**Kick-off: mobile walking lift for gait training**

Rehabilitation clinics want patients on their feet early, without two therapists holding them up. We will build a wheeled, powered lift that takes part of a walking user's weight from above and catches them if their legs give way. Our small workshop sells direct to clinics, 60 lifts a year.

**User and load**
- Users up to 100 kg. Either sling strap alone must carry 1,000 N.
- A user who drops from taut straps must be caught.
- Fits the clinics' slings: two straps, 25 mm wide, held at least 280 mm apart under load.
- Loaded strap height from 1,500 to 1,850 mm, covered in 15 s or less.
- At least 50 mm of vertical give between empty and fully loaded, so that steps feel natural.
- A steadying handhold in front, adjustable from 1,000 to 1,150 mm, good for 200 N anywhere along it.

**Room**
- Passes a door 1,500 mm wide and 2,100 mm high; works under a 2,500 mm ceiling; parks in a 1,400 mm deep bay. Wheels may point any way.
- Walking lane at least 700 mm wide between the wheels.
- A therapist walking ahead needs an open view of the user, 900 mm wide, from 1,000 to 1,500 mm high. Only the handhold may cross it.
- At most 60 kg. Staff may push at one side only, with 100 N.

**Operation**
- Level indoor floors, daily wiping with disinfectant.
- 24 V, no mains while walking; 20 raises and lowerings per charge.
- ISO 10535, including an emergency stop and lowering with no power.

**Money**
- Production cost below €3,000 each. Tooling for the whole product below €4,000.

## Design

## What the weight and the door ask

The working load is 1,000 N, shared by two straps or all on one. A fall from taut straps brings an estimated 2.3 to 2.8 kN, still to be tested.

The straps must reach 1,850 mm, yet the lift must pass a 2,100 mm door. The therapist's view rules out anything on the centre line at chest height.

| Choice | At the brief's limits | Result |
|---|---|---|
| Fixed gantry, hoist above the user | 1,850 + about 190 for a hanger + 150 for hoist and beam = 2,190 mm | Fails the door |
| One mast ahead of the user | A 60 mm mast splits a 900 mm view into two of 420 mm | Fails the view |
| Two posts, arm from a top crossbeam | 1,027 mm open between posts; arm folds down | Chosen |
| Gearmotor at the arm's pivot | 1,000 N × 0.719 m = 719 N m; needs its own hand lowering | Loses |
| Linear actuator under the arm | 5.3 kN; sold with brake and hand lowering | Chosen |
| Upright spring above a hanger bar | 65 mm of travel needs a spring about 160 mm long under the arm | Loses |
| Two hook levers squeezing one level spring | 25 mm of spring travel gives 65 mm at the hooks | Chosen |

## A base around the walker

The hanger pin travels between 501 and 616 mm behind the posts. The rear castors swivel at 805 mm and trail 38 mm, so their contact is never nearer than 767 mm. The load stays at least 151 mm inside it.

With the whole user on one hook, the nearer post carries 647 N. At 616 mm that is 399 N m, about 100 MPa in the 60 × 30 × 1.6 post. A 2.8 kN fall, shared by both posts, gives about 100 × 1,400 / 647 = 216 MPa, against S355's 355.

A push on one post twists the frame in plan: 100 N × 1.06 m = 106 N m. The cross panel resists it, with 4 mm knees tying its floor to the side plates. It also houses batteries and electronics.

## Rails that must twist

Two 28 × 5 rails, 180 mm apart, bow forward and carry the arm. The moment about them is 1,000 × (616 + 167) mm = 783 N m. Taken only as push and pull between the rails, it would bend them to about 320 MPa, nine tenths of S355's 355 before any fall. So an upright and two 6 mm cheeks lock both rails to the arm's mounting and make them twist. Each rail end then takes 196 N m, or 110 MPa where the rail turns toward its post (196,000 / 1,787 mm³); the vertical load adds some bending of its own. Rails of 25 × 5 would save 0.9 kg, but first yield near 2.3 kN on the hooks, so a hard fall could leave a slight set. Above a patient that won't do. At 28 × 5 I expect first yield near 2.3 × 1,787 / 1,335 = 3.1 kN. That is only a tenth above the estimated 2.8 kN, so a drop test must confirm it. The inspection after every fall stays.

The top sleeves, on which the rails end, are too thin for such a fall. Taken as bending alone, 2.8 kN gives 2,800 N × 0.648 m / 4 = 454 N m at each rail end. Round the 28 mm rail that pulls with up to 454,000 / (0.785 × 28²) = 738 N/mm, or 369 MPa of shear in the 2 mm wall, where S235 yields at about 136. The whole user on one hook already gives about 170 MPa at the nearer post. Thicker walls are harder for the screws to draw on to the inserts, so wall, steel, play and screws have to be worked out together.

## Lift axis

The arm is a cranked 55 × 30 × 2.5 tube, 719 mm from pivot to hanger pin. The actuator's 160 mm stroke turns it 59° and moves the pin from 1,535 to 2,241 mm.

- **Bottom:** 1,000 × 604 / 169 = 3.6 kN.
- **Top:** 1,000 × 646 / 122 = 5.3 kN. With arm, hanger and friction I estimate 5.8 kN, against 6.0 kN rated. This margin is too thin for an estimate, so the stronger actuator that a fall calls for must also push with more in reserve.
- **Pivot:** a 16 mm pin in two 17 mm bushes. One-sided load adds 156 N m of twist; the worse bush sees at most about 7.4 kN, or 27 MPa on average.

The actuator's rod only pushes, so the motor cannot drive the arm down on to anyone.

## A hanger that gives

Each lever has a 24 mm crank against a die spring of 84 N/mm. At the buffers the spring is 26.4 mm short of its free length: 2.2 kN × 23.2 mm = 51 N m, or 500 N at each hook. The spring floats between the cranks, so it also evens out the straps.

The hooks are 12 mm 42CrMo4. On the buffer, 1,000 N acts 73 mm from the lever's mouth: 73,000 / 170 mm³ = 430 MPa, against about 1,000 MPa yield when hardened.

The hanger swivels on a 20 mm bolt: 156,000 / 785 mm³ = 199 MPa under one-sided load.

## Handrail

A 22 × 2 stainless rail slides in acetal liners and is clamped by star knobs. Fully raised, 200 N at one corner gives 200 × 477 mm = 95 N m at the liner, or 165 MPa against about 210.

## Making sixty a year

One injection mould could use up the tooling budget, so small housings are printed. The lid is too long to print cheaply and is formed over one simple tool.

| Pieces | Material | Process and what it asks |
|---|---|---|
| Posts; legs | S355; S235 | Sawn tube; post inserts welded in countersinks, ground flush |
| Rails, struts | S355 | Bent; coped ends |
| Arm tube; cheeks, arm plates | S355 | Bent; laser-cut, pin holes reamed after welding |
| Panel sheets | DC01, 1.2 and 1 mm | Laser, folded or rolled |
| Pins; hanger bolt | Stainless 420; 42CrMo4 | Turned |
| Hooks | 42CrMo4 | Threaded and bent soft, then hardened |
| Hook levers | 7075-T6 | Milled |
| Hanger covers, handset, control box, caps | PA12 | Powder-printed, no draft |
| Lid | ABS, 2.5 mm | Vacuum-formed, 3° draft |
| Handrail | Stainless 304 | Bent, polished |
| Liners | Acetal | Turned |
| Handset peg | Aluminium 6061 | Turned, tapped |

The welded frame and arm are powder-coated for wiping; the hanger's welded core is zinc-plated. Bought: actuator, 125 mm twin-wheel castors, two 12 V 2.9 Ah batteries, spring, bushes, switches and connectors.

## Leads

The actuator's lead leaves the panel's floor, climbs the front of the right post and follows the lower rail to a slack loop at the actuator. The handset hangs on a peg, screwed into a spare hole of the right post, and has a coiled cord. Battery, actuator and handset plugs differ in size or pins, so none fits another's socket.

## Assembly and service

Panel and side frames are screwed together first. The top frame drops over the posts with 0.5 mm of play a side, led by tapered plugs. Arm, actuator and hanger follow on clipped pins, then electrics, lid, handrail and, on its peg, the handset. Each can come off again for service.

## Check against the brief

- **1,000 N on one strap:** not met yet; by the sum above the top sleeves' walls yield under it. Posts, rails, hooks and hanger bolt hold by calculation; legs, arm, levers, pins and welds have still to be worked out; proof test due.
- **Catching a fall:** not met yet, and to be tested; the rails hold by calculation, though by only a tenth on an estimated load, but the top sleeves don't, and with the arm fully up the actuator must hold 12 to 15 kN, above its 9 kN peak rating. It must give way to one rated to hold more than 15 kN, heavier and dearer, with its mountings, lifting time and charge worked out anew.
- **Straps:** met; 52 mm loop, 27 mm entry, 311 mm apart at full load.
- **Loaded strap height:** met, 1,343 to 2,049 mm.
- **Time:** met with the present actuator, 79 mm of stroke at 7 mm/s = 11 s; the stronger one needs at least 79 / 15 = 5.3 mm/s under load.
- **Give:** met, 65 mm.
- **Handhold:** height met, 919 to 1,308 mm; tube strength met; clamp grip to be tested.
- **Door:** met, about 1,320 mm over outward pedals and 1,958 mm high with the arm down.
- **Ceiling:** met, about 2,280 mm with the arm up.
- **Bay:** met, about 1,265 mm.
- **Lane:** met, about 800 mm with pedals inward.
- **View:** missed in part. It is 1,027 mm wide between the posts and the actuator stays above about 1,650 mm. On the handrail the 50 mm wide handset would hang in the view; on its peg it stays 458 mm from the middle, where 450 are needed. But with the arm fully down the loaded hooks reach down to about 1,330 mm and the hanger's cover to 1,394 mm. Question to the buyer: may hooks and hanger dip into the view when the arm is low? Even at a strap height of 1,500 mm, 12 mm of hook lies below the strap.
- **Mass:** estimated 53 kg, before the stronger actuator and top sleeves; to be weighed.
- **One-sided push:** to be tested.
- **24 V:** met, two 12 V batteries in series, with no mains while walking.
- **Charge:** 20 full raises take 20 × 23 s × 6.5 A = 0.83 Ah, and lowering less; to be tested, as lead batteries yield less at this current.
- **Wiping:** coating and seals to be tested.
- **ISO 10535:** to be tested; stop button, lowering button and hand-turned lowering grip are fitted. With the arm fully up that grip is about 2,180 mm above the floor; how staff reach and turn it there must be worked out.
- **Cost and tooling:** not costed; stock tube, laser-cut plate, printed housings and a catalogue actuator serve them, but pieces and tools must be priced before release.

The model that follows still has the 9 kN actuator and the 2 mm top sleeves. Both must change before release.

design.py (build123d, millimetres) builds the pieces and their assembly, and ends with product, the parts list, where each made piece names the folder of its shop programs. Its other words: bodies: what moves as one, the first standing still; joins: how the copies of a body hold; joints: a tree, each at 0 in the pose drawn; stops: copies that meet at the end of a range; loops: pins that close a linkage; rolls: how it runs on the floor; springs: their two ends; cables: drawn only; order: each copy with the way it comes from, and how far; show: about six seconds of the product at work; along: threaded on before the wire is fixed; carries: the load of its use; yearly: how many are made in a year; spec: the ratings, loads, sizes and flows of such a product; drives: what moves each axis; tools: tool points with their payload. Part 1 of 3:

FILE: design.py
"""Overhead walking lift: a castored portal frame whose powered arm carries a walking user on a sprung hanger."""

import math

from build123d import *


def sin(degrees):
    return math.sin(math.radians(degrees))


def cos(degrees):
    return math.cos(math.radians(degrees))


def tan(degrees):
    return math.tan(math.radians(degrees))


SIDES = (-1, 1)
PITCH = {4: 0.7, 6: 1, 8: 1.25, 10: 1.5}  # ISO metric coarse
CLEAR = {4: 4.5, 6: 6.6, 8: 9}  # ISO 273 medium
LEAD_IN = 0.5
SPRING_PIN = 3  # ISO 8752
PILOT = 2.4  # for 2.9 mm thread-forming screws in plastic

# Side frames. x is across, the user walks toward +y.
HALF_TRACK = 530
LEG_W, LEG_H, LEG_TOP, LEG_REAR, LEG_FRONT = 40, 60, 210, -855, 250
POST_W, POST_D, POST_TOP = 30, 60, 1956
POST_PLUG_H, POST_PLUG_TAPER, POST_PLUG_SPIGOT = 8, 3.5, 9
POST_L = POST_TOP - POST_PLUG_H - LEG_TOP
FRAME_WALL, TUBE_CORNER = 1.6, 3.5  # wall
GUSSET_L, GUSSET_H, GUSSET_CROWN, GUSSET_T = 158, 75, 9, 6
CAP_L, CAP_SPIGOT, CAP_PLAY, CAP_WALL = 30, 22, 0.3, 2.5
CAP_CATCH, CAP_HOLE, CAP_BARB = 16, 9, 0.8
BOSS_D, WELD_GROOVE, FRAME_SCREW = 14, 16, 8
TOP_SCREWS, PANEL_SCREWS, SPARE_HOLES = (1930, 1730), (803, 663), (1271, 1131)

# Castors
CASTOR_Y, CASTOR_PLATE, CASTOR_PLATE_T, CASTOR_HOLES = (-805, 200), (76, 100), 5, (58, 70)
WHEEL_D, WHEEL_W, WHEEL_GAP, RIM_D, TRAIL = 125, 20, 44, 105, 38
CASTOR_H, CASTOR_FLANGE = LEG_TOP - LEG_H - CASTOR_PLATE_T, 3
HOOD_R, PEDAL_THROW = 57, 14
CASTORS = {"rear left": (-1, 0, 132), "rear right": (1, 0, 215), "front left": (-1, 1, 42), "front right": (1, 1, -35)}  # side, end, way it trails

# Top frame
SLEEVE_W, SLEEVE_D, SLEEVE_WALL, SLEEVE_CORNER, SLEEVE_L = 35, 65, 2, 4, 253
RAIL_D, RAIL_WALL, RAIL_Z = 28, 5, (1941.5, 1761.5)  # wall
RAIL_STUB, RAIL_CORNER, RAIL_TURN, RAIL_FLAT = 20, 60, 78, 50
BOW_TURN = 90 - RAIL_TURN
BOW_R = round((HALF_TRACK - RAIL_CORNER * (1 - cos(RAIL_TURN)) - RAIL_FLAT * sin(RAIL_TURN)) / sin(BOW_TURN))
RAIL_PATH = [RAIL_STUB, (RAIL_TURN, RAIL_CORNER), RAIL_FLAT, (2 * BOW_TURN, BOW_R), RAIL_FLAT, (RAIL_TURN, RAIL_CORNER), RAIL_STUB]
RAIL_Y = SLEEVE_D / 2 + RAIL_STUB + RAIL_CORNER * sin(RAIL_TURN) + RAIL_FLAT * cos(RAIL_TURN) + BOW_R * (1 - cos(BOW_TURN))
RAIL_GAP = RAIL_Z[0] - RAIL_Z[1]
STRUT_D, STRUT_WALL, STRUT_X = 22, 3, 385  # wall
COPE_D, COPE_BACK = RAIL_D + 0.1, 8  # a coped end stops this far short of the rail's axis
UPRIGHT_W, UPRIGHT_D, UPRIGHT_WALL, UPRIGHT_CORNER = 50, 25, 2.5, 4
CHEEK_T, CHEEK_NECK, CHEEK_LEAN, PIVOT_EAR, REAR_EAR = 6, 5, 55, 24, 16
PIVOT, REAR_PIN = Vector(0, 103, 1925), Vector(0, 88, 1755)
EYE_BOSS_D, EYE_BOSS_L = 22, 8.5

# Pins: diameter, grip, head, groove for a DIN 6799 clip, the clip's thickness and outside
CHEEK_GRIP = UPRIGHT_W + 2 * CHEEK_T + 1
PINS = {"pivot": (16, CHEEK_GRIP, 22, 12, 1.3, 23), "rear": (12, CHEEK_GRIP, 18, 9, 1.1, 18.5), "rod": (10, 22.5, 15, 8, 1, 16),
        "tip": (12, 39, 18, 9, 1.1, 18.5), "hanger": (10, 39, 15, 8, 1, 16)}
PIN_HEAD_T, PIN_TAIL, PIN_PLAY = 2.5, 2.5, 0.05

# Arm: x runs from the pivot along the first straight, y is up
ARM_H, ARM_W, ARM_WALL, ARM_CORNER = 55, 30, 2.5, 14  # wall
ARM_DROP, ARM_FIRST, ARM_BEND, ARM_R, ARM_LAST = 5, 333, 49, 250, 228
ARM_ROOT_GAP, ARM_TIP_GAP = 15, 20
ARM_PATH = [ARM_FIRST - ARM_ROOT_GAP, (-ARM_BEND, ARM_R), ARM_LAST - ARM_TIP_GAP]
PLATE_T, ROOT_PLATE_L, TIP_PLATE_L, TIP_R = 4, 78, 65, 24
ARM_BOSS_D, ARM_BOSS_L, ARM_BOSS_BORE = 28, 47.4, 18
LUG_T, LUG_R, LUG_BORE, LUG_BACK, LUG_UNDER = 8, 13, 12, 246, 46
ARM = Plane(PIVOT, x_dir=(0, -cos(ARM_DROP), -sin(ARM_DROP)), z_dir=(-1, 0, 0)).location
ARM_TIP = Pos(ARM_FIRST, -ARM_R) * Rot(Z=-ARM_BEND) * Pos(ARM_LAST, ARM_R)
ARM_EYE = ARM_TIP * Pos(-LUG_BACK, -LUG_UNDER)
TIP, ROD_PIN = (ARM * ARM_TIP).position, (ARM * ARM_EYE).position

# Actuator, a sealed unit: z runs from the rear pin to the rod's pin
CLOSED, STROKE = 430, 160
OUT = (ROD_PIN - REAR_PIN).length - CLOSED
ACTUATOR = Plane(REAR_PIN, x_dir=(1, 0, 0), z_dir=ROD_PIN - REAR_PIN).location
EYE_W, EYE_R, EYE_PLAY = 32, 13, 0.2
TUBE_D, TUBE_END, ROD_D, PISTON_D, PISTON_Z = 32, 388, 22, 27, (180, 200)
FORK_D, FORK_TIP, FORK_SLOT, FORK_DEEP = 26, 12, 8.6, 18
LOWERING_D, LOWERING_BORE, LOWERING_Z = 30, 18, (-41, -20)  # from the rod's pin
SHELL_W, SHELL_DECK, SHELL_SEAM, SHELL_REAR, SHELL_FRONT, SHELL_KEEL, SHELL_CORNER = 84, 8, 18, 19, 229, 90, 10
SHELL_SCREWS = [(side * 34.5, z) for side in SIDES for z in (112, 176)]  # x, z
INLET, INLET_D, INLET_Z, LEAD_PLUG_D, LEAD_PLUG_L = (-26, -44), 11, (17, 33), 14, 24
HUMP = [(23, 27, 12), (110, 27, 12), (150, 23, 18), (190, 22, 19), (SHELL_FRONT, 20.5, 19)]  # z, half width, corner

# Hanger: from its pin
HANGER_TURN, HANGER_SWING = 8, [-62, 134]
HANGER = Pos(TIP) * Rot(Z=HANGER_TURN)
COVER_TOP, COVER_WALL, COVER_HALF_W, COVER_H, COVER_SLOT = -31, 2.5, 102, 110, 10
COVER_SIDE, COVER_HALF_T, COVER_SHOULDER = 22, 32, 20
BLOCK = (60, 30.5, 22)
BLOCK_TOP, BLOCK_SCREWS = COVER_TOP - COVER_WALL, (42, 16)
BLOCK_BOTTOM = BLOCK_TOP - BLOCK[2]
BOLT_D, BOLT_HEAD, BOLT_HEAD_H, BOLT_COVE, SWIVEL_WALL, SWIVEL_L = 20, ARM_W - 0.4, 26, 4.5, 1.5, 21.5
BOLT_THREAD, BOLT_PITCH, BOLT_RELIEF, NUT_D, NUT_H, NUT_SLOT = 16, 1.5, (13.6, 2.5), 28, 13, 4
NUT_TOP = BLOCK_BOTTOM - SWIVEL_WALL
BOLT_SHOULDER, NUT_PIN_Z, BOLT_END = NUT_TOP + 0.5, NUT_TOP - NUT_H + NUT_SLOT / 2, NUT_TOP - NUT_H - 2.5
LEVER_X, LEVER_Z, LEVER_REST, LEVER_THROW = 53, -65, 15, 30
LEVER_W, LEVER_H, LEVER_L, LEVER_BORE, LEVER_SLOT, CRANK, CRANK_ANGLE, CRANK_R = 28, 20, 42, 12, 14.6, 24, -60, 8
CRANK_END = (CRANK * cos(CRANK_ANGLE), CRANK * sin(CRANK_ANGLE))
HOOK_D = 12  # so that one hook carries the whole user
HOOK_START, HOOK_PIN_X, DOWEL, DOWEL_HOLE = 14, 22, 6, 5.98
HOOK_PATH = [86, (-70, 15), (180, 32), 4, (70, 27), 14]
BALL_D, BALL_H, BALL_DEPTH, BUFFER_D, BUFFER_L = 25, 22.5, 14.5, 18, 30
BALL_THREAD, BALL_STUD = 8, 13  # the hook's end
LEVER = Pos(LEVER_X, 0, LEVER_Z) * Rot(X=90) * Rot(Z=-LEVER_REST)
UPPER_STOP = (LEVER * Pos(24, LEVER_H / 2 + 5)).position
LOWER_STOP = (LEVER * Rot(Z=-LEVER_THROW) * Pos(38, -(LEVER_H + BUFFER_D) / 2)).position
SEAT_PIN = (LEVER * Pos(CRANK_END)).position
SEAT_TAIL, SEAT_NECK, SEAT_FACE, GUIDE_D, GUIDE_L, GUIDE_SLEEVE = 14, 13, 15.5, 8, 56, 12
SPRING_D, SPRING_BORE, SPRING_FREE, SPRING_RATE = 25, 12.5, 89, 84  # ISO 10243, heavy: the levers reach their buffers under 100 kg
SPRING_L = 2 * (SEAT_PIN.X - SEAT_FACE)

# Cross panel
PANEL_BOTTOM, PANEL_TOP, PANEL_BACK, PANEL_FRONT, PANEL_CORNER = 640, 819.5, -12, 117, 20
BACK_T, FRONT_T, BEND_R, BACK_LIP = 1.2, 1, 1.5, 24
SIDE_T, SIDE_FRONT, SIDE_TOP = 8, 28, 823
PANEL_HALF_W = HALF_TRACK - POST_W / 2 - SIDE_T
FLOOR = PANEL_BOTTOM + BACK_T
RETURN_END, FRONT_RISE = 24, 440
KNEE_L, KNEE_FRONT, KNEE_T = 140, 58, 4
WINDOW, WINDOW_SIZE = (-385, 737), (160, 82)
GROMMET_PANEL, GROMMET_LIP = 1.5, 2
FLOOR_GROMMETS, FLOOR_HOLE = [(205, 80), (290, 60)], 20  # they let the plugs of handset and actuator through
CORD_SCREW, CORD_CLIP_REACH, CORD_CLIP_T = (160, 708), 10, 1.2  # x, z
CONTROLS, CONTROLS_Z, STOP_DISC = {"stop": (440, 22.3), "button": (365, 19.2)}, 725, (60, 0.5)  # x and hole in the front
LID_TOP, LID_H, LID_HALF_W, LID_BACK, LID_END, LID_BOW, LID_CORNER = 826, 39, PANEL_HALF_W - 1, -20, 134, 162, 25
LID_T, LID_DRAFT, LID_RIM, LID_TRAY = 2.5, 3, 15, 4
LID_BLOCK, LID_SCREW_X, LID_SCREW_Z = (24, 16, 56), 250, 775

# Handrail
GUIDE_X, GUIDE_Y, GUIDE_OD, GUIDE_WALL, GUIDE_BOTTOM, GUIDE_TOP = PANEL_HALF_W + SIDE_T / 2, -112, 45, 1.5, 625, 826
HANDRAIL_D, HANDRAIL_WALL, HANDRAIL_Z, HANDRAIL_END, HANDRAIL_R, GRIP_D = 22, 2, 1003, 315, 60, 33
LINER_L, LINER_FLANGE, LINER_SEAT, PLUG_L, PLUG_PIN = 30, 5, 42.5, 16, 8
CLAMP_H, CLAMP_LUG, CLAMP_REACH, CLAMP_SCREW, CLAMP_SLIT, CLAMP_HOLE, CLAMP_BORE = 26, 24, 40, 29, 3, (7, -14.5), HANDRAIL_D + 0.2
CLAMP_RELIEF = 4
CLAMP_Z = GUIDE_TOP + LINER_FLANGE
PEG_D, PEG_NECK, PEG_L, PEG_HOOK, PEG_TAP, PEG_Z = 33, 31, 46, 32, 10, SPARE_HOLES[1]  # it keeps the handset beside the right post, outside the view
HANDSET_TOP, HANDSET_HALF_T, HANDSET_WALL = 30, 11, 2
HANDSET_EDGE = [(0, 0), (15, -4), (23, -18), (25, -50), (23, -100), (18, -150), (11, -182), (0, -190)]
KEYPAD_TOP, KEYPAD_L, KEYS, HANDSET_SCREWS, CORD_TIE = -21, 112, (-51, -72), (-62, -150), 6.5
HANDSET = Pos(HALF_TRACK - POST_W / 2 - PEG_HOOK, -PEG_D / 2 - HANDSET_HALF_T, PEG_Z + HANDSET_TOP) * Rot(X=90)

# Electrics. Control box: z goes into its face, y is up
BOX_W, BOX_H, BOX_D, BOX_WALL, BOX_X, BOX_Y = 200, 150, 46, 2.5, -370, 62
BOX = Plane((BOX_X, BOX_Y, FLOOR + BOX_H / 2), x_dir=(-1, 0, 0), z_dir=(0, 1, 0)).location
BOX_EARS, BOX_EAR_T, BOX_BACK_T, BOX_SCREWS, SOCKET_Z = 119, 5, 3, (186, 136), 27
GLAND_AT, PARK_AT, PARK_HOLE = (-25, -14), (65, -11), 12
CHARGING_PLUG_L = 44
SOCKETS = {"Battery": (-44, 20, 4), "Actuator": (-12, 20, 2), "Handset": (18, 12, 3)}  # height, GX size, pins: no plug fits another socket
BOARD_W, BOARD_H, BOARD_T, BOARD_HOLES, BOARD_AT = 100, 110, 1.6, (90, 102), (42, 0, 11)
BUZZER_AT = (36, -8)
BOARD_PLUGS = {"J1": (-43, -35), "J2": (-43, -8), "J3": (-44, 12), "J4": (8, -49)}
BATTERY, BATTERY_X, TERMINAL = (79, 56, 99), 0, (28, -14)
BATTERY_Y = PANEL_BACK + BACK_T + BATTERY[1] / 2
STRAP_W, STRAP_T, STRAP_FOOT, STRAP_HOLE_X, STRAP_TAB, FUSE_X = 26, 2, 113, 102, (100, 20), 24
STRAP_PAD, PAD_ROOM, STRAP_SLOT = (70, 20, 8), 5.5, 12  # the pads take up the batteries' tolerance, and the slots let the tab be set against them
STRAP_HALF, STRAP_Y = BATTERY[0] + PAD_ROOM, BATTERY_Y + BATTERY[1] / 2 - STRAP_W / 2 - 4
FLOOR_SCREWS = [*[(BOX_X + side * BOX_EARS, BOX_Y + SOCKET_Z) for side in SIDES], *[(BATTERY_X + side * STRAP_HOLE_X, STRAP_Y) for side in SIDES]]
LEAD_D, CLIP_BASE, POST_CLIPS, RAIL_TIES = 6.5, 1.5, (680, 925, 1170, 1415, 1660), (420, 290, 60, -60)  # the actuator's lead
FOOT = (Align.CENTER, Align.CENTER, Align.MIN)


# ---------------------------------------------------------------- sketches and features that several pieces share

def stepped(start, *steps):
    """Half section of a stepped shaft or bore along z: each step is (diameter, where it ends)."""
    with BuildSketch(Plane.XZ) as section:
        for d, end in steps:
            with Locations((0, start)):
                Rectangle(d / 2, end - start, align=Align.MIN)
            start = end
    return section.sketch


def lead_ins(part, *rims, size=LEAD_IN):
    """Chamfers the round edges given as (diameter, z)."""
    circles = part.edges().filter_by(GeomType.CIRCLE)
    chamfer([e for e in circles if any(abs(2 * e.radius - d) < 1e-3 and (e.arc_center - Vector(0, 0, z)).length < 1e-3 for d, z in rims)], size)


def drilled(at, way, d, depth, point=False):
    """A hole from a point on a face, ending flat or in the drill's point."""
    with Locations(Plane(at, z_dir=way)):
        Cylinder(d / 2, depth, align=FOOT, mode=Mode.SUBTRACT)
        if point:
            with Locations((0, 0, depth)):
                Cone(d / 2, 0, d / 2 / tan(59), align=FOOT, mode=Mode.SUBTRACT)


def tapped(at, way, d, depth):
    """A blind thread, drilled two pitches deeper."""
    drilled(at, way, d, depth)
    drilled(at, way, d - PITCH[d], depth + 2 * PITCH[d], point=True)


def box_section(w, h, wall, corner=TUBE_CORNER):
    with BuildSketch() as section:
        RectangleRounded(w, h, corner)
        RectangleRounded(w - 2 * wall, h - 2 * wall, corner - wall, mode=Mode.SUBTRACT)
    return section.sketch


def ring(outside, inside):
    with BuildSketch() as section:
        Circle(outside / 2)
        Circle(inside / 2, mode=Mode.SUBTRACT)
    return section.sketch


def rounded(*corners):
    """A polygon of (x, y) or (x, y, radius)."""
    with BuildSketch() as outline:
        with BuildLine():
            Polyline([c[:2] for c in corners], close=True)
        make_face()
        for x, y, r in (c for c in corners if len(c) > 2):
            fillet(outline.vertices().sort_by_distance((x, y, 0))[0], r)
    return outline.sketch


def apex(centre, r, first, second):
    """The corner between edges that run off at two angles, whose rounding lies about the centre."""
    reach, middle = r / abs(sin((second - first) / 2)), (first + second) / 2
    return centre[0] - reach * cos(middle), centre[1] - reach * sin(middle), r


def nose(r, flare, length):
    """A round end about the origin, whose flanks open toward +x."""
    wide = r / cos(flare) + length * tan(flare)
    with BuildSketch() as outline:
        with BuildLine():
            end = CenterArc((0, 0), r, 90 + flare, 180 - 2 * flare)
            Polyline(end @ 1, (length, -wide), (length, wide), end @ 0)
        make_face()
    return outline.sketch


def bent(start, heading, moves):
    """A centre line in the xy plane: a move is a straight's length, or (angle to the left, radius)."""
    at, way = Vector(start), Vector(cos(heading), sin(heading))
    with BuildLine() as path:
        for move in moves:
            edge = JernArc(at, way, move[1], move[0]) if isinstance(move, tuple) else Line(at, at + way * move)
            at, way = edge @ 1, edge % 1
    return Wire(path.edges())


def across(path):
    """The plane square to the start of a centre line, with y along z."""
    return Plane(path @ 0, x_dir=Vector(0, 0, 1).cross(path % 0), z_dir=path % 0)


def folded(t, r, *corners):
    """Section of a bent sheet, from the corners of its middle line."""
    with BuildSketch() as section:
        with BuildLine():
            FilletPolyline(*corners, radius=r + t / 2)
        trace(line_width=t)
    return section.sketch


# ---------------------------------------------------------------- side frames

def make_leg():
    with BuildPart() as leg:
        extrude(box_section(LEG_W, LEG_H, FRAME_WALL), LEG_FRONT - LEG_REAR)
        for z in (CAP_CATCH, LEG_FRONT - LEG_REAR - CAP_CATCH):  # catches of the caps, under the castor plates
            drilled((0, LEG_H / 2, z), (0, -1, 0), CAP_HOLE, 2 * FRAME_WALL)
    return leg.part


def make_post():
    """The inserts are welded in the countersinks and ground flush, so the top sleeves, side plates and plugs meet a flat face."""
    with BuildPart() as post:
        extrude(box_section(POST_W, POST_D, FRAME_WALL), POST_L)
        with Locations([Plane((side * POST_W / 2, 0, z - LEG_TOP), z_dir=(side, 0, 0)) for side in SIDES for z in TOP_SCREWS + PANEL_SCREWS + SPARE_HOLES]):
            CounterSinkHole(BOSS_D / 2, WELD_GROOVE / 2, 2 * FRAME_WALL, 90)
    return post.part


def make_post_plug():
    """Its taper leads the top sleeve on to the post."""
    w, d = (side - 2 * FRAME_WALL - 2 * CAP_PLAY for side in (POST_W, POST_D))
    with BuildPart() as plug:
        with BuildSketch():
            RectangleRounded(POST_W, POST_D, TUBE_CORNER + 1)
        extrude(amount=POST_PLUG_H, taper=math.degrees(math.atan(POST_PLUG_TAPER / POST_PLUG_H)))
        with BuildSketch():
            RectangleRounded(w, d, 3)
        extrude(amount=-POST_PLUG_SPIGOT)
        chamfer(plug.edges().group_by(Axis.Z)[0], 1)
        with BuildSketch(Plane.XY.offset(-POST_PLUG_SPIGOT)):
            RectangleRounded(w - 2 * CAP_WALL, d - 2 * CAP_WALL, 2)
        extrude(amount=POST_PLUG_SPIGOT + POST_PLUG_H / 2, mode=Mode.SUBTRACT)
    return plug.part


def make_gusset():
    with BuildPart() as gusset:
        with BuildSketch():
            with BuildLine():
                Polyline((0, GUSSET_H), (0, 0), (GUSSET_L, 0), (GUSSET_L, 2))
                SagittaArc((GUSSET_L, 2), (0, GUSSET_H), -GUSSET_CROWN)
            make_face()
        extrude(amount=GUSSET_T, dir=(0, 0, 1))
    return gusset.part


def make_castor_plate():
    with BuildPart() as plate:
        with BuildSketch():
            RectangleRounded(*CASTOR_PLATE, 10)
            with GridLocations(*CASTOR_HOLES, 2, 2):
                Circle(CLEAR[6] / 2, mode=Mode.SUBTRACT)
        extrude(amount=CASTOR_PLATE_T)
    return plate.part


def make_threaded_boss():
    with BuildPart() as boss:
        extrude(ring(BOSS_D, FRAME_SCREW), POST_W)
    return boss.part


def make_crush_tube():
    with BuildPart() as tube:
        extrude(ring(BOSS_D, CLEAR[FRAME_SCREW]), POST_W)
    return tube.part


def make_leg_cap():
    w, h = (side - 2 * FRAME_WALL - 2 * CAP_PLAY for side in (LEG_W, LEG_H))
    crest = h / 2 + CAP_PLAY + CAP_BARB
    barb = rounded((h / 2, -CAP_CATCH - 3.5), (h / 2, 3.4 - CAP_CATCH), (crest, 3.4 - CAP_CATCH), (crest, -CAP_CATCH))
    with BuildPart() as cap:
        Box(LEG_W + 2, LEG_H + 2, CAP_L, align=FOOT)
        fillet(cap.edges().filter_by(Axis.Y).group_by(Axis.Z)[-1], 16)
        fillet([e for e in cap.edges() if abs(e.center().Y) > LEG_H / 2 and e.center().Z > 1], 4)
        with BuildSketch():
            RectangleRounded(w, h, 3)
        extrude(amount=-CAP_SPIGOT)
        with BuildSketch(Plane.XY.offset(-CAP_SPIGOT)):
            RectangleRounded(w - 2 * CAP_WALL, h - 2 * CAP_WALL, 3)
        extrude(amount=CAP_SPIGOT + CAP_L - 7, mode=Mode.SUBTRACT)
        with Locations([(side * 5, h / 2, -CAP_SPIGOT) for side in SIDES]):  # slits that free the barb's tongue
            Box(1.5, 3 * CAP_WALL, CAP_SPIGOT, align=FOOT, mode=Mode.SUBTRACT)
        extrude(Plane.YZ * barb, 2.5, both=True)
    return cap.part


def make_hole_plug():
    with BuildPart() as plug:
        revolve(stepped(-8, (CLEAR[FRAME_SCREW] + 0.6, 0), (15, 1.5)), Axis.Z)
        fillet(plug.edges().group_by(Axis.Z)[-1], 1)
    return plug.part


# ---------------------------------------------------------------- castor: the origin is on the floor under the swivel, the wheels trail toward +x

def make_castor_flange():
    with BuildPart() as flange:
        with BuildSketch(Plane.XY.offset(CASTOR_H)):
            RectangleRounded(CASTOR_PLATE[0] - 2, CASTOR_PLATE[1] - 10, 8)
            with GridLocations(*CASTOR_HOLES, 2, 2):
                Circle(CLEAR[6] / 2, mode=Mode.SUBTRACT)
        extrude(amount=-CASTOR_FLANGE)
        revolve(stepped(100, (24, 106), (16, 133), (44, CASTOR_H - CASTOR_FLANGE)), Axis.Z)
    return flange.part


def make_castor_body():
    with BuildPart() as body:
        with BuildSketch(Plane.XZ):
            with BuildLine():
                hood = CenterArc((TRAIL, WHEEL_D / 2), HOOD_R, -25, 100)
                Polyline(hood @ 1, (4, 130), (4, 60), (TRAIL - 10, 42), hood @ 0)
            make_face()
        extrude(amount=WHEEL_GAP / 2 - 3, both=True)
        with BuildSketch(Plane.XZ):
            add(rounded((0, 44), (-21, 44, 14), (-21, 133), (0, 133)))
        revolve(axis=Axis.Z)
        revolve(stepped(99.9, (24.2, 106.1), (16.1, 133)), Axis.Z, mode=Mode.SUBTRACT)
        with Locations(Plane((TRAIL, 0, WHEEL_D / 2), z_dir=(0, 1, 0))):
            Cylinder(12, WHEEL_GAP - 0.4)
            Hole(6.05)
    return body.part


def make_castor_wheels():
    inner, outer = WHEEL_GAP / 2, WHEEL_GAP / 2 + WHEEL_W
    bead = [(RIM_D / 2 + r, (inner + outer) / 2 + z) for r, z in ((0, -4), (2, -4), (2, 4), (0, 4))]
    with BuildPart() as wheels:
        with BuildSketch(Plane.XZ):
            add(rounded((0, 0), (6, 0), (6, inner), (RIM_D / 2, inner), *bead, (RIM_D / 2, outer + 1, 2), (43, outer + 1, 2), (37, outer - 2), (35, outer - 2), (34, outer + 1, 1), (0, outer + 3)))
        revolve(axis=Axis.Z)
        mirror(about=Plane.XY)
    return wheels.part


def make_castor_tyre():
    with BuildPart() as tyre:
        extrude(ring(WHEEL_D, RIM_D), WHEEL_W / 2, both=True)
        fillet(tyre.edges().filter_by(GeomType.CIRCLE).group_by(SortBy.RADIUS)[-1], 7)
        Cylinder(RIM_D / 2 + 2, 8, mode=Mode.SUBTRACT)
    return tyre.part


def pedal(side):
    """About the axle, in its upper position."""
    arc = CenterArc((0, 0), HOOD_R + 2.6, 5, 50)
    with BuildPart() as lever:
        with BuildSketch(Plane.XY.offset(side * 8)):
            SlotArc(arc, 5)
        extrude(amount=7.5, both=True)
        with BuildSketch(Plane.XZ.offset(-13)):
            add(rounded((HOOD_R, side * 0.5), (88, side * 0.5, 4), (88, side * 28, 8), (72, side * 28, 5), (HOOD_R + 5, side * 15.5), (HOOD_R, side * 15.5)))
        extrude(amount=-7, dir=(0, -1, 0))
    return lever.part


def make_brake_pedal():
    return pedal(1)


def make_steering_pedal():
    return pedal(-1)


# ---------------------------------------------------------------- top frame

def make_top_sleeve():
    """It slides over the post with 0.5 mm a side, and the screws draw its walls in until they are tight on the inserts."""
    with BuildPart() as sleeve:
        extrude(box_section(SLEEVE_W, SLEEVE_D, SLEEVE_WALL, SLEEVE_CORNER), -SLEEVE_L)
        for z in TOP_SCREWS:
            drilled((-SLEEVE_W / 2, 0, z - POST_TOP), (1, 0, 0), CLEAR[FRAME_SCREW], SLEEVE_W)
    return sleeve.part


def make_sleeve_cap():
    with BuildPart() as cap:
        with BuildSketch():
            RectangleRounded(SLEEVE_W, SLEEVE_D, SLEEVE_CORNER)
        extrude(amount=SLEEVE_WALL)
    return cap.part


def rail_y(x):
    """How far forward the rails' bow lies."""
    return RAIL_Y - BOW_R + math.sqrt(BOW_R ** 2 - x ** 2)


def make_rail():
    path = bent((HALF_TRACK, SLEEVE_D / 2), 90, RAIL_PATH)
    with BuildPart() as rail:
        sweep(across(path) * ring(RAIL_D, RAIL_D - 2 * RAIL_WALL), path)
    return rail.part


def coped(section):
    """A tube along z between the two rails, which run along x."""
    with BuildPart() as tube:
        extrude(section, RAIL_GAP / 2 - COPE_BACK, both=True)
        for side in SIDES:
            drilled((-UPRIGHT_W, 0, side * RAIL_GAP / 2), (1, 0, 0), COPE_D, 2 * UPRIGHT_W)
    return tube.part


def make_strut():
    return coped(ring(STRUT_D, STRUT_D - 2 * STRUT_WALL))


def make_upright():
    return coped(box_section(UPRIGHT_W, UPRIGHT_D, UPRIGHT_WALL, UPRIGHT_CORNER))


def make_cheek():
    """About the arm's pivot; x points forward."""
    low, front = (REAR_PIN.Y - PIVOT.Y, REAR_PIN.Z - PIVOT.Z), RAIL_Y - PIVOT.Y + 8
    upper, lower = apex((0, 0), PIVOT_EAR, -CHEEK_LEAN, 0), apex(low, REAR_EAR, 12, CHEEK_LEAN)
    neck = [(CHEEK_NECK, ear[1] + way * (CHEEK_NECK - ear[0]) * tan(CHEEK_LEAN), 60) for ear, way in ((upper, -1), (lower, 1))]
    with BuildPart() as cheek:
        with BuildSketch():
            add(rounded((front, PIVOT_EAR), upper, *neck, lower, (front, lower[1] + (front - lower[0]) * tan(12))))
            with Locations([(rail_y(UPRIGHT_W / 2) - PIVOT.Y, z - PIVOT.Z) for z in RAIL_Z]):
                Circle(COPE_D / 2, mode=Mode.SUBTRACT)
                Rectangle(COPE_D, COPE_D, align=(Align.MIN, Align.CENTER), mode=Mode.SUBTRACT)
            Circle(PINS["pivot"][0] / 2, mode=Mode.SUBTRACT)
            with Locations(low):
                Circle(PINS["rear"][0] / 2, mode=Mode.SUBTRACT)
        extrude(amount=CHEEK_T)
    return cheek.part


def make_eye_boss():
    with BuildPart() as boss:  # fills the room between a cheek and the actuator's eye
        extrude(ring(EYE_BOSS_D, PINS["rear"][0]), EYE_BOSS_L)
    return boss.part


def pin(kind):
    d, grip, head, groove, clip, _ = PINS[kind]
    end = grip + clip + 0.1 + PIN_TAIL
    with BuildPart() as turned:
        revolve(stepped(-PIN_HEAD_T, (head, 0), (d - PIN_PLAY, grip), (groove, end - PIN_TAIL), (d - PIN_PLAY, end)), Axis.Z)
        lead_ins(turned, (head, -PIN_HEAD_T), (d - PIN_PLAY, end))
    return turned.part


def make_pivot_pin():
    return pin("pivot")


def make_rear_pin():
    return pin("rear")


def make_rod_pin():
    return pin("rod")


def make_tip_pin():
    return pin("tip")


def make_hanger_pin():
    return pin("hanger")


# ---------------------------------------------------------------- arm

def make_arm_tube():
    path = bent((ARM_ROOT_GAP, 0), 0, ARM_PATH)
    with BuildPart() as tube:
        sweep(across(path) * box_section(ARM_H, ARM_W, ARM_WALL, ARM_CORNER), path)
    return tube.part


def make_root_plate():
    with BuildPart() as plate:
        with BuildSketch():
            add(nose(ARM_H / 2, 0, ROOT_PLATE_L))
            fillet(vertices().group_by(Axis.X)[-1], 3)
            Circle(ARM_BOSS_D / 2 + 0.05, mode=Mode.SUBTRACT)
        extrude(amount=PLATE_T)
    return plate.part


def make_tip_plate():
    with BuildPart() as plate:
        with BuildSketch():
            add(nose(TIP_R, 3, TIP_PLATE_L))
            fillet(vertices().group_by(Axis.X)[-1], 3)
            Circle(PINS["tip"][0] / 2, mode=Mode.SUBTRACT)
        extrude(amount=PLATE_T)
    return plate.part


def make_arm_boss():
    with BuildPart() as boss:
        extrude(ring(ARM_BOSS_D, ARM_BOSS_BORE), ARM_BOSS_L)
        lead_ins(boss, *[(d, z) for d in (ARM_BOSS_D, ARM_BOSS_BORE) for z in (0, ARM_BOSS_L)])
    return boss.part


def make_arm_lug():
    """About the rod's pin; x runs toward the arm's tip."""
    under, bend = LUG_UNDER - ARM_H / 2, LUG_BACK - ARM_LAST
    with BuildPart() as lug:
        with BuildSketch():
            add(rounded((bend, under), (bend, under - 60), (-90, under - 60), (-90, under)))
            with Locations((bend, LUG_UNDER - ARM_R)):
                Circle(ARM_R - ARM_H / 2, mode=Mode.INTERSECT)
            add(rounded((bend, under), (bend, under - 60), (90, under - 60), (90, under)))
            add(nose(LUG_R, 42, 40), rotation=90, mode=Mode.INTERSECT)
            Circle(LUG_BORE / 2, mode=Mode.SUBTRACT)
        extrude(amount=LUG_T, dir=(0, 0, 1))
    return lug.part


# ---------------------------------------------------------------- actuator

def actuator_box(inset=0):
    """The box that holds motor and gearing."""
    deck, keel, r = -SHELL_DECK - inset, inset - SHELL_KEEL, SHELL_CORNER - inset
    rear, front = [(SHELL_REAR + inset, deck), (SHELL_REAR + 4 + inset, keel + 4.5)], [(SHELL_FRONT - inset, keel + 4.5), (SHELL_FRONT - inset, deck)]
    with BuildPart() as body:
        with BuildSketch(Plane((0, 0, 0), x_dir=(0, 0, 1), z_dir=(-1, 0, 0))):
            with BuildLine():
                Polyline(*front, *rear)
                ThreePointArc(rear[1], (SHELL_FRONT / 2 + 11, keel), front[0])
            make_face()
            fillet(vertices(), r)
        extrude(amount=SHELL_W / 2 - inset, both=True)
        fillet([e for e in body.edges() if abs(e.center().X) > 1], r - 1.5)
    return body.part


def make_actuator_housing():
    box, core, skirt = actuator_box(), actuator_box(0.8), -SHELL_SEAM + 2
    ridge = [Plane.XY.offset(z) * rounded((half, skirt), (half, half, corner), (-half, half, corner), (-half, skirt)) for z, half, corner in HUMP]
    with BuildPart() as housing:
        add(box)
        with Locations((0, -SHELL_SEAM - 1, SHELL_FRONT / 2)):  # seam of its two shells
            Box(2 * SHELL_W, 1, 2 * SHELL_FRONT, mode=Mode.SUBTRACT)
        add(core)
        loft(ridge, ruled=True)
        extrude(Plane((0, 0, 0), x_dir=(0, 0, 1), z_dir=(1, 0, 0)) * nose(EYE_R, 5, HUMP[0][0] + 2), EYE_W / 2, both=True)
        drilled((-EYE_W / 2, 0, 0), (1, 0, 0), PINS["rear"][0] + EYE_PLAY, EYE_W)
        revolve(stepped(SHELL_FRONT - 1, (TUBE_D, TUBE_END - 4), (TUBE_D - 1.5, TUBE_END - 3), (TUBE_D, TUBE_END)), Axis.Z)
        revolve(stepped(PISTON_Z[0], (PISTON_D + 0.4, PISTON_Z[1] + STROKE), (ROD_D + 0.2, TUBE_END)), Axis.Z, mode=Mode.SUBTRACT)  # its end stops
        for x, z in SHELL_SCREWS:
            drilled((x, 0, z), (0, -1, 0), 6.4, SHELL_SEAM - 3.5)
            with Locations(Plane((x, 3.5 - SHELL_SEAM, z), z_dir=(0, 1, 0))):
                Cylinder(2.75, 2.4, align=FOOT)
        for side in SIDES:  # oval field on each flank
            with BuildSketch(Plane((side * SHELL_W / 2, -45, 100), x_dir=(0, 0, 1), z_dir=(side, 0, 0))):
                Ellipse(28, 13)
            extrude(amount=-0.6, mode=Mode.SUBTRACT)
        with Locations((*INLET, INLET_Z[0])):  # socket for its lead
            Cylinder(INLET_D / 2 + 3, 8, align=FOOT)
        drilled((*INLET, INLET_Z[0]), (0, 0, 1), INLET_D, INLET_Z[1] - INLET_Z[0])
    return housing.part


def make_actuator_rod():
    grip_start, grip_end = (CLOSED + z for z in LOWERING_Z)
    with BuildPart() as rod:
        revolve(stepped(PISTON_Z[0], (PISTON_D, PISTON_Z[1]), (ROD_D, grip_start), (LOWERING_BORE - 0.1, grip_end), (FORK_D, CLOSED + FORK_TIP)), Axis.Z)
        lead_ins(rod, (FORK_D, CLOSED + FORK_TIP), size=5)
        with Locations((0, 0, CLOSED - FORK_DEEP)):
            Box(FORK_SLOT, FORK_D, FORK_DEEP + FORK_TIP, align=FOOT, mode=Mode.SUBTRACT)
            with GridLocations(ROD_D + 4, 1, 2, 1):
                Box(4, FORK_D, FORK_DEEP + FORK_TIP, align=FOOT, mode=Mode.SUBTRACT)
        drilled((-FORK_D / 2, 0, CLOSED), (1, 0, 0), PINS["rod"][0] + 0.1, FORK_D)
    return rod.part


def make_lowering_grip():
    """Turned by hand, it winds the rod in against the brake, without any power."""
    with BuildPart() as grip:
        with BuildSketch(Plane.XY.offset(CLOSED + LOWERING_Z[0] + 0.1)):
            add(ring(LOWERING_D, LOWERING_BORE))
            with PolarLocations(LOWERING_D / 2 + 1.5, 8):
                Circle(3, mode=Mode.SUBTRACT)
        extrude(amount=LOWERING_Z[1] - LOWERING_Z[0] - 0.2)
    return grip.part


def make_lead_plug():
    """The moulded plug at the actuator's end of its lead; the origin is its shoulder."""
    with BuildPart() as body:
        revolve(stepped(-LEAD_PLUG_L, (LEAD_D + 2.5, 8 - LEAD_PLUG_L), (LEAD_PLUG_D, 0), (INLET_D, INLET_Z[1] - INLET_Z[0] - 1)), Axis.Z)
        lead_ins(body, (LEAD_PLUG_D, 8 - LEAD_PLUG_L), (INLET_D, INLET_Z[1] - INLET_Z[0] - 1), size=1)
    return body.part


# ---------------------------------------------------------------- hanger

def make_hanger_bolt():
    """Its head fills the arm's fork, since it takes the whole moment of an uneven load."""
    d, top, relief = BOLT_D - PIN_PLAY, BOLT_HEAD_H / 2, BOLT_SHOULDER - BOLT_RELIEF[1]
    with BuildPart() as bolt:
        revolve(stepped(BOLT_END, (BOLT_THREAD, relief), (BOLT_RELIEF[0], BOLT_SHOULDER), (d, -top), (BOLT_HEAD, top)), Axis.Z)
        fillet([e for e in bolt.edges().filter_by(GeomType.CIRCLE) if abs(2 * e.radius - d) < 1e-3 and e.center().Z > BLOCK_TOP], BOLT_COVE)
        lead_ins(bolt, (BOLT_THREAD, BOLT_END), (d, BOLT_SHOULDER), size=1)
        lead_ins(bolt, (BOLT_HEAD, top), size=3)
        drilled((-BOLT_HEAD / 2, 0, 0), (1, 0, 0), PINS["tip"][0] + 0.1, BOLT_HEAD)
        drilled((-BOLT_THREAD / 2, 0, NUT_PIN_Z), (1, 0, 0), SPRING_PIN, BOLT_THREAD)
    return bolt.part


def make_hanger_nut():
    """A round castle nut, with its bearing face on top."""
    with BuildPart() as castle:
        extrude(ring(NUT_D, BOLT_THREAD), -NUT_H)
        lead_ins(castle, (NUT_D, 0))
        with Locations((0, 0, -NUT_H)):
            with PolarLocations(0, 2, angular_range=180):
                Box(NUT_D, NUT_SLOT, NUT_SLOT, align=FOOT, mode=Mode.SUBTRACT)
    return castle.part


def make_hanger_block():
    with BuildPart() as block:
        Box(*BLOCK, align=FOOT)
        with Locations(Plane.XY.reverse()):
            CounterSinkHole(BOLT_D / 2 + SWIVEL_WALL, BOLT_D / 2 + SWIVEL_WALL + 1, BLOCK[2], 90)
        for spot in GridLocations(*BLOCK_SCREWS, 2, 2).local_locations:
            tapped(spot.position + (0, 0, BLOCK[2]), (0, 0, -1), 4, 9)
    return block.part


def hanger_pins():
    """(x, z) of the levers' pivots and their stops."""
    return [(side * x, z) for side in SIDES for x, z in ((LEVER_X, LEVER_Z), (UPPER_STOP.X, UPPER_STOP.Z), (LOWER_STOP.X, LOWER_STOP.Z))]


def make_hanger_plate():
    half = [(UPPER_STOP.X + 14, BLOCK_TOP - 5, 12), (LOWER_STOP.X + 10, LOWER_STOP.Z - 11, 12), (LOWER_STOP.X - 18, LOWER_STOP.Z - 11, 12), (30, LEVER_Z - 16, 15)]
    with BuildPart() as plate:
        with BuildSketch():
            add(rounded(*[(-x, y, r) for x, y, r in half], *half[::-1]))
            with Locations(hanger_pins()):
                Circle(PINS["hanger"][0] / 2, mode=Mode.SUBTRACT)
        extrude(amount=PLATE_T, dir=(0, 0, 1))
    return plate.part


def lever_outline():
    r, flare = LEVER_H / 2, math.degrees(math.asin((LEVER_H / 2 - CRANK_R) / CRANK))
    rear, front = CRANK_ANGLE + flare, CRANK_ANGLE - flare
    tangent = lambda centre, radius, angle: (centre[0] + radius * cos(angle), centre[1] + radius * sin(angle))
    crank_front = tangent(CRANK_END, CRANK_R, front + 90)
    throat = (crank_front[0] + (-r - crank_front[1]) / tan(front), -r)
    with BuildSketch() as outline:
        with BuildLine():
            hub = CenterArc((0, 0), r, 90, rear + 180)
            crank = CenterArc(CRANK_END, CRANK_R, rear - 90, 180 - 2 * flare)
            Line(hub @ 1, crank @ 0)
            Polyline(crank @ 1, throat, (LEVER_L, -r), (LEVER_L, r), hub @ 0)
        make_face()
        fillet(outline.vertices().sort_by_distance((*throat, 0))[0], 4.5)
    return outline.sketch


def make_hook_lever():
    with BuildPart() as lever:
        extrude(lever_outline(), LEVER_W / 2, both=True)
        with Locations((0, -LEVER_H / 2, 0)):
            Box(2 * LEVER_L, CRANK, LEVER_SLOT, align=(Align.CENTER, Align.MAX, Align.CENTER), mode=Mode.SUBTRACT)
        for at, d in (((0, 0), LEVER_BORE), (CRANK_END, DOWEL_HOLE), ((HOOK_PIN_X, 0), SPRING_PIN)):
            drilled((*at, LEVER_W / 2), (0, 0, -1), d, LEVER_W)
        drilled((LEVER_L, 0, 0), (-1, 0, 0), HOOK_D + 0.05, LEVER_L - HOOK_START + 1, point=True)
    return lever.part


def make_hook():
    path = bent((HOOK_START, 0), 0, HOOK_PATH)
    with BuildPart() as hook:
        with BuildSketch(across(path)):
            Circle(HOOK_D / 2)
        sweep(path=path)
        with BuildSketch(Plane(path @ 1, z_dir=path % 1)):
            add(ring(HOOK_D + 2, BALL_THREAD))
        extrude(amount=-BALL_STUD, mode=Mode.SUBTRACT)
        drilled((HOOK_PIN_X, 0, HOOK_D / 2), (0, 0, -1), SPRING_PIN, HOOK_D)
    return hook.part


def make_hook_ball():
    """DIN 319; the origin is its flat, which seats on the hook's shoulder."""
    with BuildPart() as ball:
        with Locations((0, 0, BALL_H - BALL_D / 2)):
            Sphere(BALL_D / 2)
        split(bisect_by=Plane.XY, keep=Keep.TOP)
        drilled((0, 0, 0), (0, 0, 1), BALL_THREAD, BALL_DEPTH)
    return ball.part


def spring_seat(*guide):
    """About its dowel; the spring lies toward +z."""
    with BuildPart() as seat:
        revolve(stepped(-6.5, (SEAT_TAIL, SEAT_NECK), (SPRING_D, SEAT_FACE), *guide), Axis.Z)
        lead_ins(seat, (SEAT_TAIL, -6.5), guide[-1])
        drilled((-SEAT_TAIL / 2, 0, 0), (1, 0, 0), DOWEL + 0.1, SEAT_TAIL)
    return seat.part


def make_spring_rod():
    return spring_seat((GUIDE_SLEEVE, SEAT_FACE + 3), (GUIDE_D - 0.08, SEAT_FACE + GUIDE_L))


def make_spring_sleeve():
    with BuildPart() as sleeve:
        add(spring_seat((GUIDE_SLEEVE, SEAT_FACE + GUIDE_L - 4)))
        drilled((0, 0, SEAT_FACE + GUIDE_L - 4), (0, 0, -1), GUIDE_D, GUIDE_L - 4, point=True)
    return sleeve.part


def make_hanger_spring():
    with BuildPart() as spring:
        extrude(ring(SPRING_D, SPRING_BORE), SPRING_L)
    return spring.part


def cover_outline(inset):
    w, top, bottom = COVER_HALF_W - inset, COVER_TOP - inset, COVER_TOP - COVER_H + inset
    r, drop = max(7 - inset / 2, 4), top - bottom
    belly = [(w, top - r), (0.975 * w, top - 0.4 * drop), (0.87 * w, top - 0.7 * drop), (0.6 * w, top - 0.925 * drop), (0, bottom)]
    with BuildSketch() as outline:
        with BuildLine():
            Spline(*belly, *[(-x, y) for x, y in belly[-2::-1]], tangents=[(0, -1), (0, 1)], tangent_scalars=(1, 1))
            RadiusArc((-w, top - r), (r - w, top), r)
            Line((r - w, top), (w - r, top))
            RadiusArc((w - r, top), (w, top - r), r)
        make_face()
    return outline.sketch


def cover_body(inset):
    with BuildPart() as body:
        extrude(cover_outline(inset), COVER_SIDE, dir=(0, 0, 1))
        rise, run = (COVER_HALF_T - COVER_SIDE - inset) / sin(80), COVER_SHOULDER - inset
        loft([Plane.XY.offset(COVER_SIDE + rise * sin(a)) * cover_outline(inset + run * (1 - cos(a))) for a in range(0, 81, 10)])
    return body.part


def make_hanger_cover():
    """y is up, z out of its face."""
    with BuildPart() as cover:
        add(cover_body(0))
        add(cover_body(COVER_WALL), mode=Mode.SUBTRACT)
        with BuildSketch(Plane.YZ):  # half of the slot at each side
            with Locations((COVER_TOP - 55, 0)):
                RectangleRounded(86, 2 * COVER_SLOT, 6)
        extrude(amount=COVER_HALF_W + 1, both=True, mode=Mode.SUBTRACT)
        drilled((0, COVER_TOP, 0), (0, -1, 0), BOLT_D + 2, COVER_WALL)
        for side in SIDES:
            drilled((side * BLOCK_SCREWS[0] / 2, COVER_TOP, BLOCK_SCREWS[1] / 2), (0, -1, 0), CLEAR[4], COVER_WALL)
        with BuildSketch(Plane.XY.offset(COVER_HALF_T)):  # field of the badge
            with Locations((0, COVER_TOP - 50)):
                Ellipse(43, 19)
        extrude(amount=-0.8, mode=Mode.SUBTRACT)
        with Locations([(x, COVER_TOP - COVER_H + 6.5, 0) for x in (-20, 20)]):  # peg and socket that meet the other half's
            Cylinder(5, 10, align=FOOT)
        with Locations((20, COVER_TOP - COVER_H + 6.5, -5)):
            Cylinder(2, 5, align=FOOT)
        drilled((-20, COVER_TOP - COVER_H + 6.5, 0), (0, 0, 1), 4.4, 6)
    return cover.part


# ---------------------------------------------------------------- cross panel: the origin is under its middle, in the plane of the posts

def floor_holes():
    """(x, y, diameter)"""
    return [(*at, FLOOR_HOLE) for at in FLOOR_GROMMETS] + [(*at, CLEAR[6]) for at in FLOOR_SCREWS]


def make_panel_back():
    t, top, wall = BACK_T, PANEL_TOP - PANEL_BOTTOM - BACK_T / 2, PANEL_BACK + BACK_T / 2
    with BuildPart() as panel:
        extrude(Plane.YZ * folded(t, BEND_R, (PANEL_FRONT, t / 2), (wall, t / 2), (wall, top), (PANEL_BACK + BACK_LIP, top)), PANEL_HALF_W, both=True)
        fillet(panel.edges().filter_by(Axis.Z).group_by(Axis.Y)[-1], PANEL_CORNER)
        with Locations([(side * PANEL_HALF_W, PANEL_BACK + BACK_LIP, top) for side in SIDES]):  # the lip ends short of the lid's skirt
            Box(2 * LID_RIM, 2 * BACK_LIP + 2, 2 * (PANEL_TOP - LID_TOP + LID_H), mode=Mode.SUBTRACT)
        with BuildSketch(Plane.XZ.offset(-PANEL_BACK)):
            with Locations((WINDOW[0], WINDOW[1] - PANEL_BOTTOM)):
                SlotOverall(*WINDOW_SIZE)
        extrude(amount=-t, mode=Mode.SUBTRACT)
        for x, y, d in floor_holes():
            drilled((x, y, 0), (0, 0, 1), d, t)
        drilled((CORD_SCREW[0], PANEL_BACK, CORD_SCREW[1] - PANEL_BOTTOM), (0, 1, 0), CLEAR[4], t)
    return panel.part


def make_panel_front():
    x, y, low = PANEL_HALF_W - FRONT_T / 2, PANEL_FRONT - FRONT_T / 2, LID_TOP - LID_H - 0.5
    with BuildPart() as front:
        extrude(folded(FRONT_T, PANEL_CORNER - FRONT_T, (-x, RETURN_END), (-x, y), (x, y), (x, RETURN_END)), low - FLOOR, dir=(0, 0, 1))
        with Locations((0, y, 0)):
            Box(2 * FRONT_RISE, FRONT_T, PANEL_TOP - FLOOR, align=FOOT)
        for side in SIDES:
            drilled((side * LID_SCREW_X, PANEL_FRONT, LID_SCREW_Z - FLOOR), (0, -1, 0), 3.4, FRONT_T)
        for at, d in CONTROLS.values():
            drilled((at, PANEL_FRONT, CONTROLS_Z - FLOOR), (0, -1, 0), d, FRONT_T)
    return front.part

def make_side_plate():
    """x points forward from the post's middle."""
    rear = GUIDE_Y + GUIDE_OD / 2
    with BuildPart() as plate:
        with BuildSketch():
            add(rounded((rear, 0), (SIDE_FRONT, 0, 3), (SIDE_FRONT, SIDE_TOP - PANEL_BOTTOM, 3), (rear, SIDE_TOP - PANEL_BOTTOM)))
            with Locations([(0, z - PANEL_BOTTOM) for z in PANEL_SCREWS]):
                Circle(FRAME_SCREW / 2, mode=Mode.SUBTRACT)
        extrude(amount=SIDE_T)
    return plate.part


def make_panel_knee():
    """It ties the panel's floor to a side plate when one leg is pushed ahead of the other; x runs inward."""
    rear, butt = PANEL_BACK + BACK_T + BEND_R, RETURN_END - 1.5
    with BuildPart() as knee:
        with BuildSketch():
            add(rounded((0, rear), (KNEE_L, rear, 3), (KNEE_L, 10, 10), (KNEE_L / 2, KNEE_FRONT, 10), (KNEE_FRONT - butt, KNEE_FRONT, 10), (0, butt)))
        extrude(amount=KNEE_T, dir=(0, 0, 1))
    return knee.part


def lid_plan(inset):
    w, back, r = LID_HALF_W - inset, LID_BACK + inset, LID_CORNER - inset
    with BuildSketch() as plan:
        with BuildLine():
            Polyline((-w, LID_END - inset), (-w, back), (w, back), (w, LID_END - inset))
            ThreePointArc((w, LID_END - inset), (0, LID_BOW - inset), (-w, LID_END - inset))
        make_face()
        fillet(plan.vertices().group_by(Axis.Y)[-1], max(r, 6))
        fillet(plan.vertices().group_by(Axis.Y)[0], max(9 - inset, 4))
    return plan.sketch


def lid_body(inset):
    """The lid as a solid, from its skirt's edge up; inset gives the tool that it is formed over."""
    high, lean = LID_H - inset, tan(LID_DRAFT)
    with BuildPart() as body:
        loft([lid_plan(inset), Plane.XY.offset(high) * lid_plan(inset + high * lean)])
        fillet(body.edges().group_by(Axis.Z)[-1], 5.5 - inset)
        edge = LID_RIM - 0.4 * inset
        loft([Plane.XY.offset(high - LID_TRAY) * lid_plan(edge + LID_TRAY), Plane.XY.offset(high + 1) * lid_plan(edge - 1)], mode=Mode.SUBTRACT)
    return body.part


def make_lid():
    with BuildPart() as lid:
        add(lid_body(0))
        add(lid_body(LID_T), mode=Mode.SUBTRACT)
    return lid.part


def make_lid_block():
    with BuildPart() as block:
        Box(*LID_BLOCK, align=FOOT)
        drilled((0, LID_BLOCK[1] / 2, LID_SCREW_Z - PANEL_TOP + LID_BLOCK[2]), (0, -1, 0), PILOT, LID_BLOCK[1])
    return block.part


def make_window_trim():
    with BuildPart() as trim:
        with BuildSketch():
            SlotOverall(WINDOW_SIZE[0] + 6, WINDOW_SIZE[1] + 6)
            SlotOverall(WINDOW_SIZE[0] - 2, WINDOW_SIZE[1] - 2, mode=Mode.SUBTRACT)
        extrude(amount=BACK_T / 2 + 1, both=True)
        with BuildSketch():
            SlotOverall(WINDOW_SIZE[0] + 8, WINDOW_SIZE[1] + 8)
            SlotOverall(*WINDOW_SIZE, mode=Mode.SUBTRACT)
        extrude(amount=BACK_T / 2, both=True, mode=Mode.SUBTRACT)
    return trim.part


# ---------------------------------------------------------------- handrail and handset

def make_rail_sleeve():
    length, seat = GUIDE_TOP - GUIDE_BOTTOM, LINER_L + 1
    with BuildPart() as sleeve:
        Cylinder(GUIDE_OD / 2, length, align=FOOT)
        revolve(stepped(0, (LINER_SEAT, seat), (GUIDE_OD - 2 * GUIDE_WALL, length - seat), (LINER_SEAT, length)), Axis.Z, mode=Mode.SUBTRACT)  # seats of the liners
        for z in (LINER_L / 2, length - LINER_L / 2):  # for the liners' pins
            drilled((GUIDE_OD / 2, 0, z), (-1, 0, 0), SPRING_PIN, 2 * GUIDE_WALL)
    return sleeve.part


def make_rail_liner():
    seat, bore = LINER_SEAT + 0.09, HANDRAIL_D + 0.4
    with BuildPart() as liner:
        revolve(stepped(-LINER_L, (seat, 0), (GUIDE_OD, LINER_FLANGE)), Axis.Z)
        drilled((0, 0, -LINER_L), (0, 0, 1), bore, LINER_L + LINER_FLANGE)
        lead_ins(liner, (seat, -LINER_L), (bore, -LINER_L), (bore, LINER_FLANGE), size=1)
        drilled((-GUIDE_OD / 2, 0, -LINER_L / 2), (1, 0, 0), SPRING_PIN, GUIDE_OD)
    return liner.part


def clamp_holes():
    return [(side * CLAMP_HOLE[0], CLAMP_HOLE[1]) for side in SIDES]


def make_clamp_liner():
    with BuildPart() as liner:
        add(make_rail_liner())
        for x, y in clamp_holes():
            tapped((x, y, LINER_FLANGE), (0, 0, -1), 4, 12)
    return liner.part


def clamp_outline():
    with BuildSketch() as outline:
        Circle(GUIDE_OD / 2)
        add(rounded((-CLAMP_LUG / 2, 0), (CLAMP_LUG / 2, 0), (CLAMP_LUG / 2, CLAMP_REACH, 3), (-CLAMP_LUG / 2, CLAMP_REACH, 3)))
        fillet([v for v in outline.vertices() if abs(abs(v.X) - CLAMP_LUG / 2) < 1e-3 and v.Y < GUIDE_OD / 2], 4.5)
    return outline.sketch


def clamp_relief():
    """The middle line of the relief behind the bore, from one screw's hole to the other."""
    return RadiusArc(*clamp_holes(), -math.hypot(*CLAMP_HOLE))


def make_rail_clamp():
    """The knob lies on +x; the other clamp is this one upside down. Its halves hinge on the thin band behind the relief."""
    relief = clamp_relief()
    with BuildPart() as clamp:
        extrude(clamp_outline(), CLAMP_H / 2, both=True)
        Hole(CLAMP_BORE / 2)
        Box(CLAMP_SLIT, CLAMP_REACH, CLAMP_H, align=(Align.CENTER, Align.MIN, Align.CENTER), mode=Mode.SUBTRACT)
        with BuildSketch():
            SlotArc(relief, CLAMP_RELIEF)
            Rectangle(CLAMP_RELIEF, relief.radius, align=(Align.CENTER, Align.MAX))
        extrude(amount=CLAMP_H / 2, both=True, mode=Mode.SUBTRACT)
        with Locations(clamp_holes()):
            Hole(CLEAR[4] / 2)
        drilled((CLAMP_LUG / 2, CLAMP_SCREW, 0), (-1, 0, 0), CLEAR[8], CLAMP_LUG / 2)
        drilled((0, CLAMP_SCREW, 0), (-1, 0, 0), 8, CLAMP_LUG / 2)
    return clamp.part


def make_star_knob():
    with BuildPart() as knob:  # DIN 6336, 40 mm
        with BuildSketch(Plane.XY.offset(13)):
            Circle(20)
            with PolarLocations(23, 7):
                Circle(6, mode=Mode.SUBTRACT)
            fillet(vertices(), 2)
        extrude(amount=13)
        fillet(knob.edges().group_by(Axis.Z)[-1], 1.5)
        revolve(stepped(-25, (8, 0), (14, 13)), Axis.Z)
    return knob.part


def handrail_path(leg):
    """From the foot of the right leg, of that length, over to the left one; the origin is the top bar's middle."""
    return [move for move in (leg, (90, HANDRAIL_R), 2 * (GUIDE_X - HANDRAIL_R), (90, HANDRAIL_R), leg) if move]


def make_handrail():
    path = bent((GUIDE_X, HANDRAIL_END - HANDRAIL_Z), 90, handrail_path(HANDRAIL_Z - HANDRAIL_END - HANDRAIL_R))
    with BuildPart() as rail:
        sweep(across(path) * ring(HANDRAIL_D, HANDRAIL_D - 2 * HANDRAIL_WALL), path)
        for side in SIDES:  # for the plugs' pins
            drilled((side * GUIDE_X, HANDRAIL_END - HANDRAIL_Z + PLUG_PIN, HANDRAIL_D / 2), (0, 0, -1), SPRING_PIN, HANDRAIL_D)
    return rail.part


def make_grip():
    path = bent((GUIDE_X, -HANDRAIL_R), 90, handrail_path(0))
    with BuildPart() as grip:
        sweep(across(path) * ring(GRIP_D, HANDRAIL_D), path)
    return grip.part


def make_rail_plug():
    shank, head = HANDRAIL_D - 2 * HANDRAIL_WALL - 0.3, HANDRAIL_D + 4
    with BuildPart() as plug:  # its head stops the rail at the lower liner
        revolve(stepped(-3, (head, 0), (shank, PLUG_L)), Axis.Z)
        lead_ins(plug, (head, -3), (shank, PLUG_L), size=1)
        drilled((0, -shank / 2, PLUG_PIN), (0, 1, 0), SPRING_PIN, shank)
    return plug.part


def handset_outline(inset):
    top, end = HANDSET_EDGE[0][1], HANDSET_EDGE[-1][1]
    squeeze = lambda x, y: (x * (1 - inset / (10 + 0.6 * x)), top - inset + (y - top) * (1 - 2 * inset / (top - end)))
    half = [squeeze(x, y) for x, y in HANDSET_EDGE]
    with BuildSketch() as outline:
        with BuildLine():
            Spline(half, tangents=[(1, 0), (-1, 0)], tangent_scalars=(1, 1))
            mirror(about=Plane.YZ)
        make_face()
    return outline.sketch


def handset_shell():
    """One half, open toward -z."""
    with BuildPart() as shell:
        for inset, mode in ((0, Mode.ADD), (HANDSET_WALL, Mode.SUBTRACT)):
            deep = HANDSET_HALF_T - inset
            loft([Plane.XY.offset(f * deep) * handset_outline(inset + step) for f, step in ((0, 0), (0.4, 0.3), (0.75, 1.5), (1, 4))], mode=mode)
        with Locations([(0, y, 0) for y in HANDSET_SCREWS]):
            Cylinder(4.5, HANDSET_HALF_T - 1, align=FOOT)
        drilled((0, HANDSET_EDGE[-1][1] - 1, 0), (0, 1, 0), 4.4, 10)
    return shell.part


def keypad_outline(gap):
    top, end = KEYPAD_TOP + gap, KEYPAD_TOP - KEYPAD_L - gap
    return rounded((12 + gap, end, 9), (18 + gap, (top + end) / 2 + 12, 150), (16 + gap, top, 8), (-16 - gap, top, 8), (-18 - gap, (top + end) / 2 + 12, 150), (-12 - gap, end, 9))
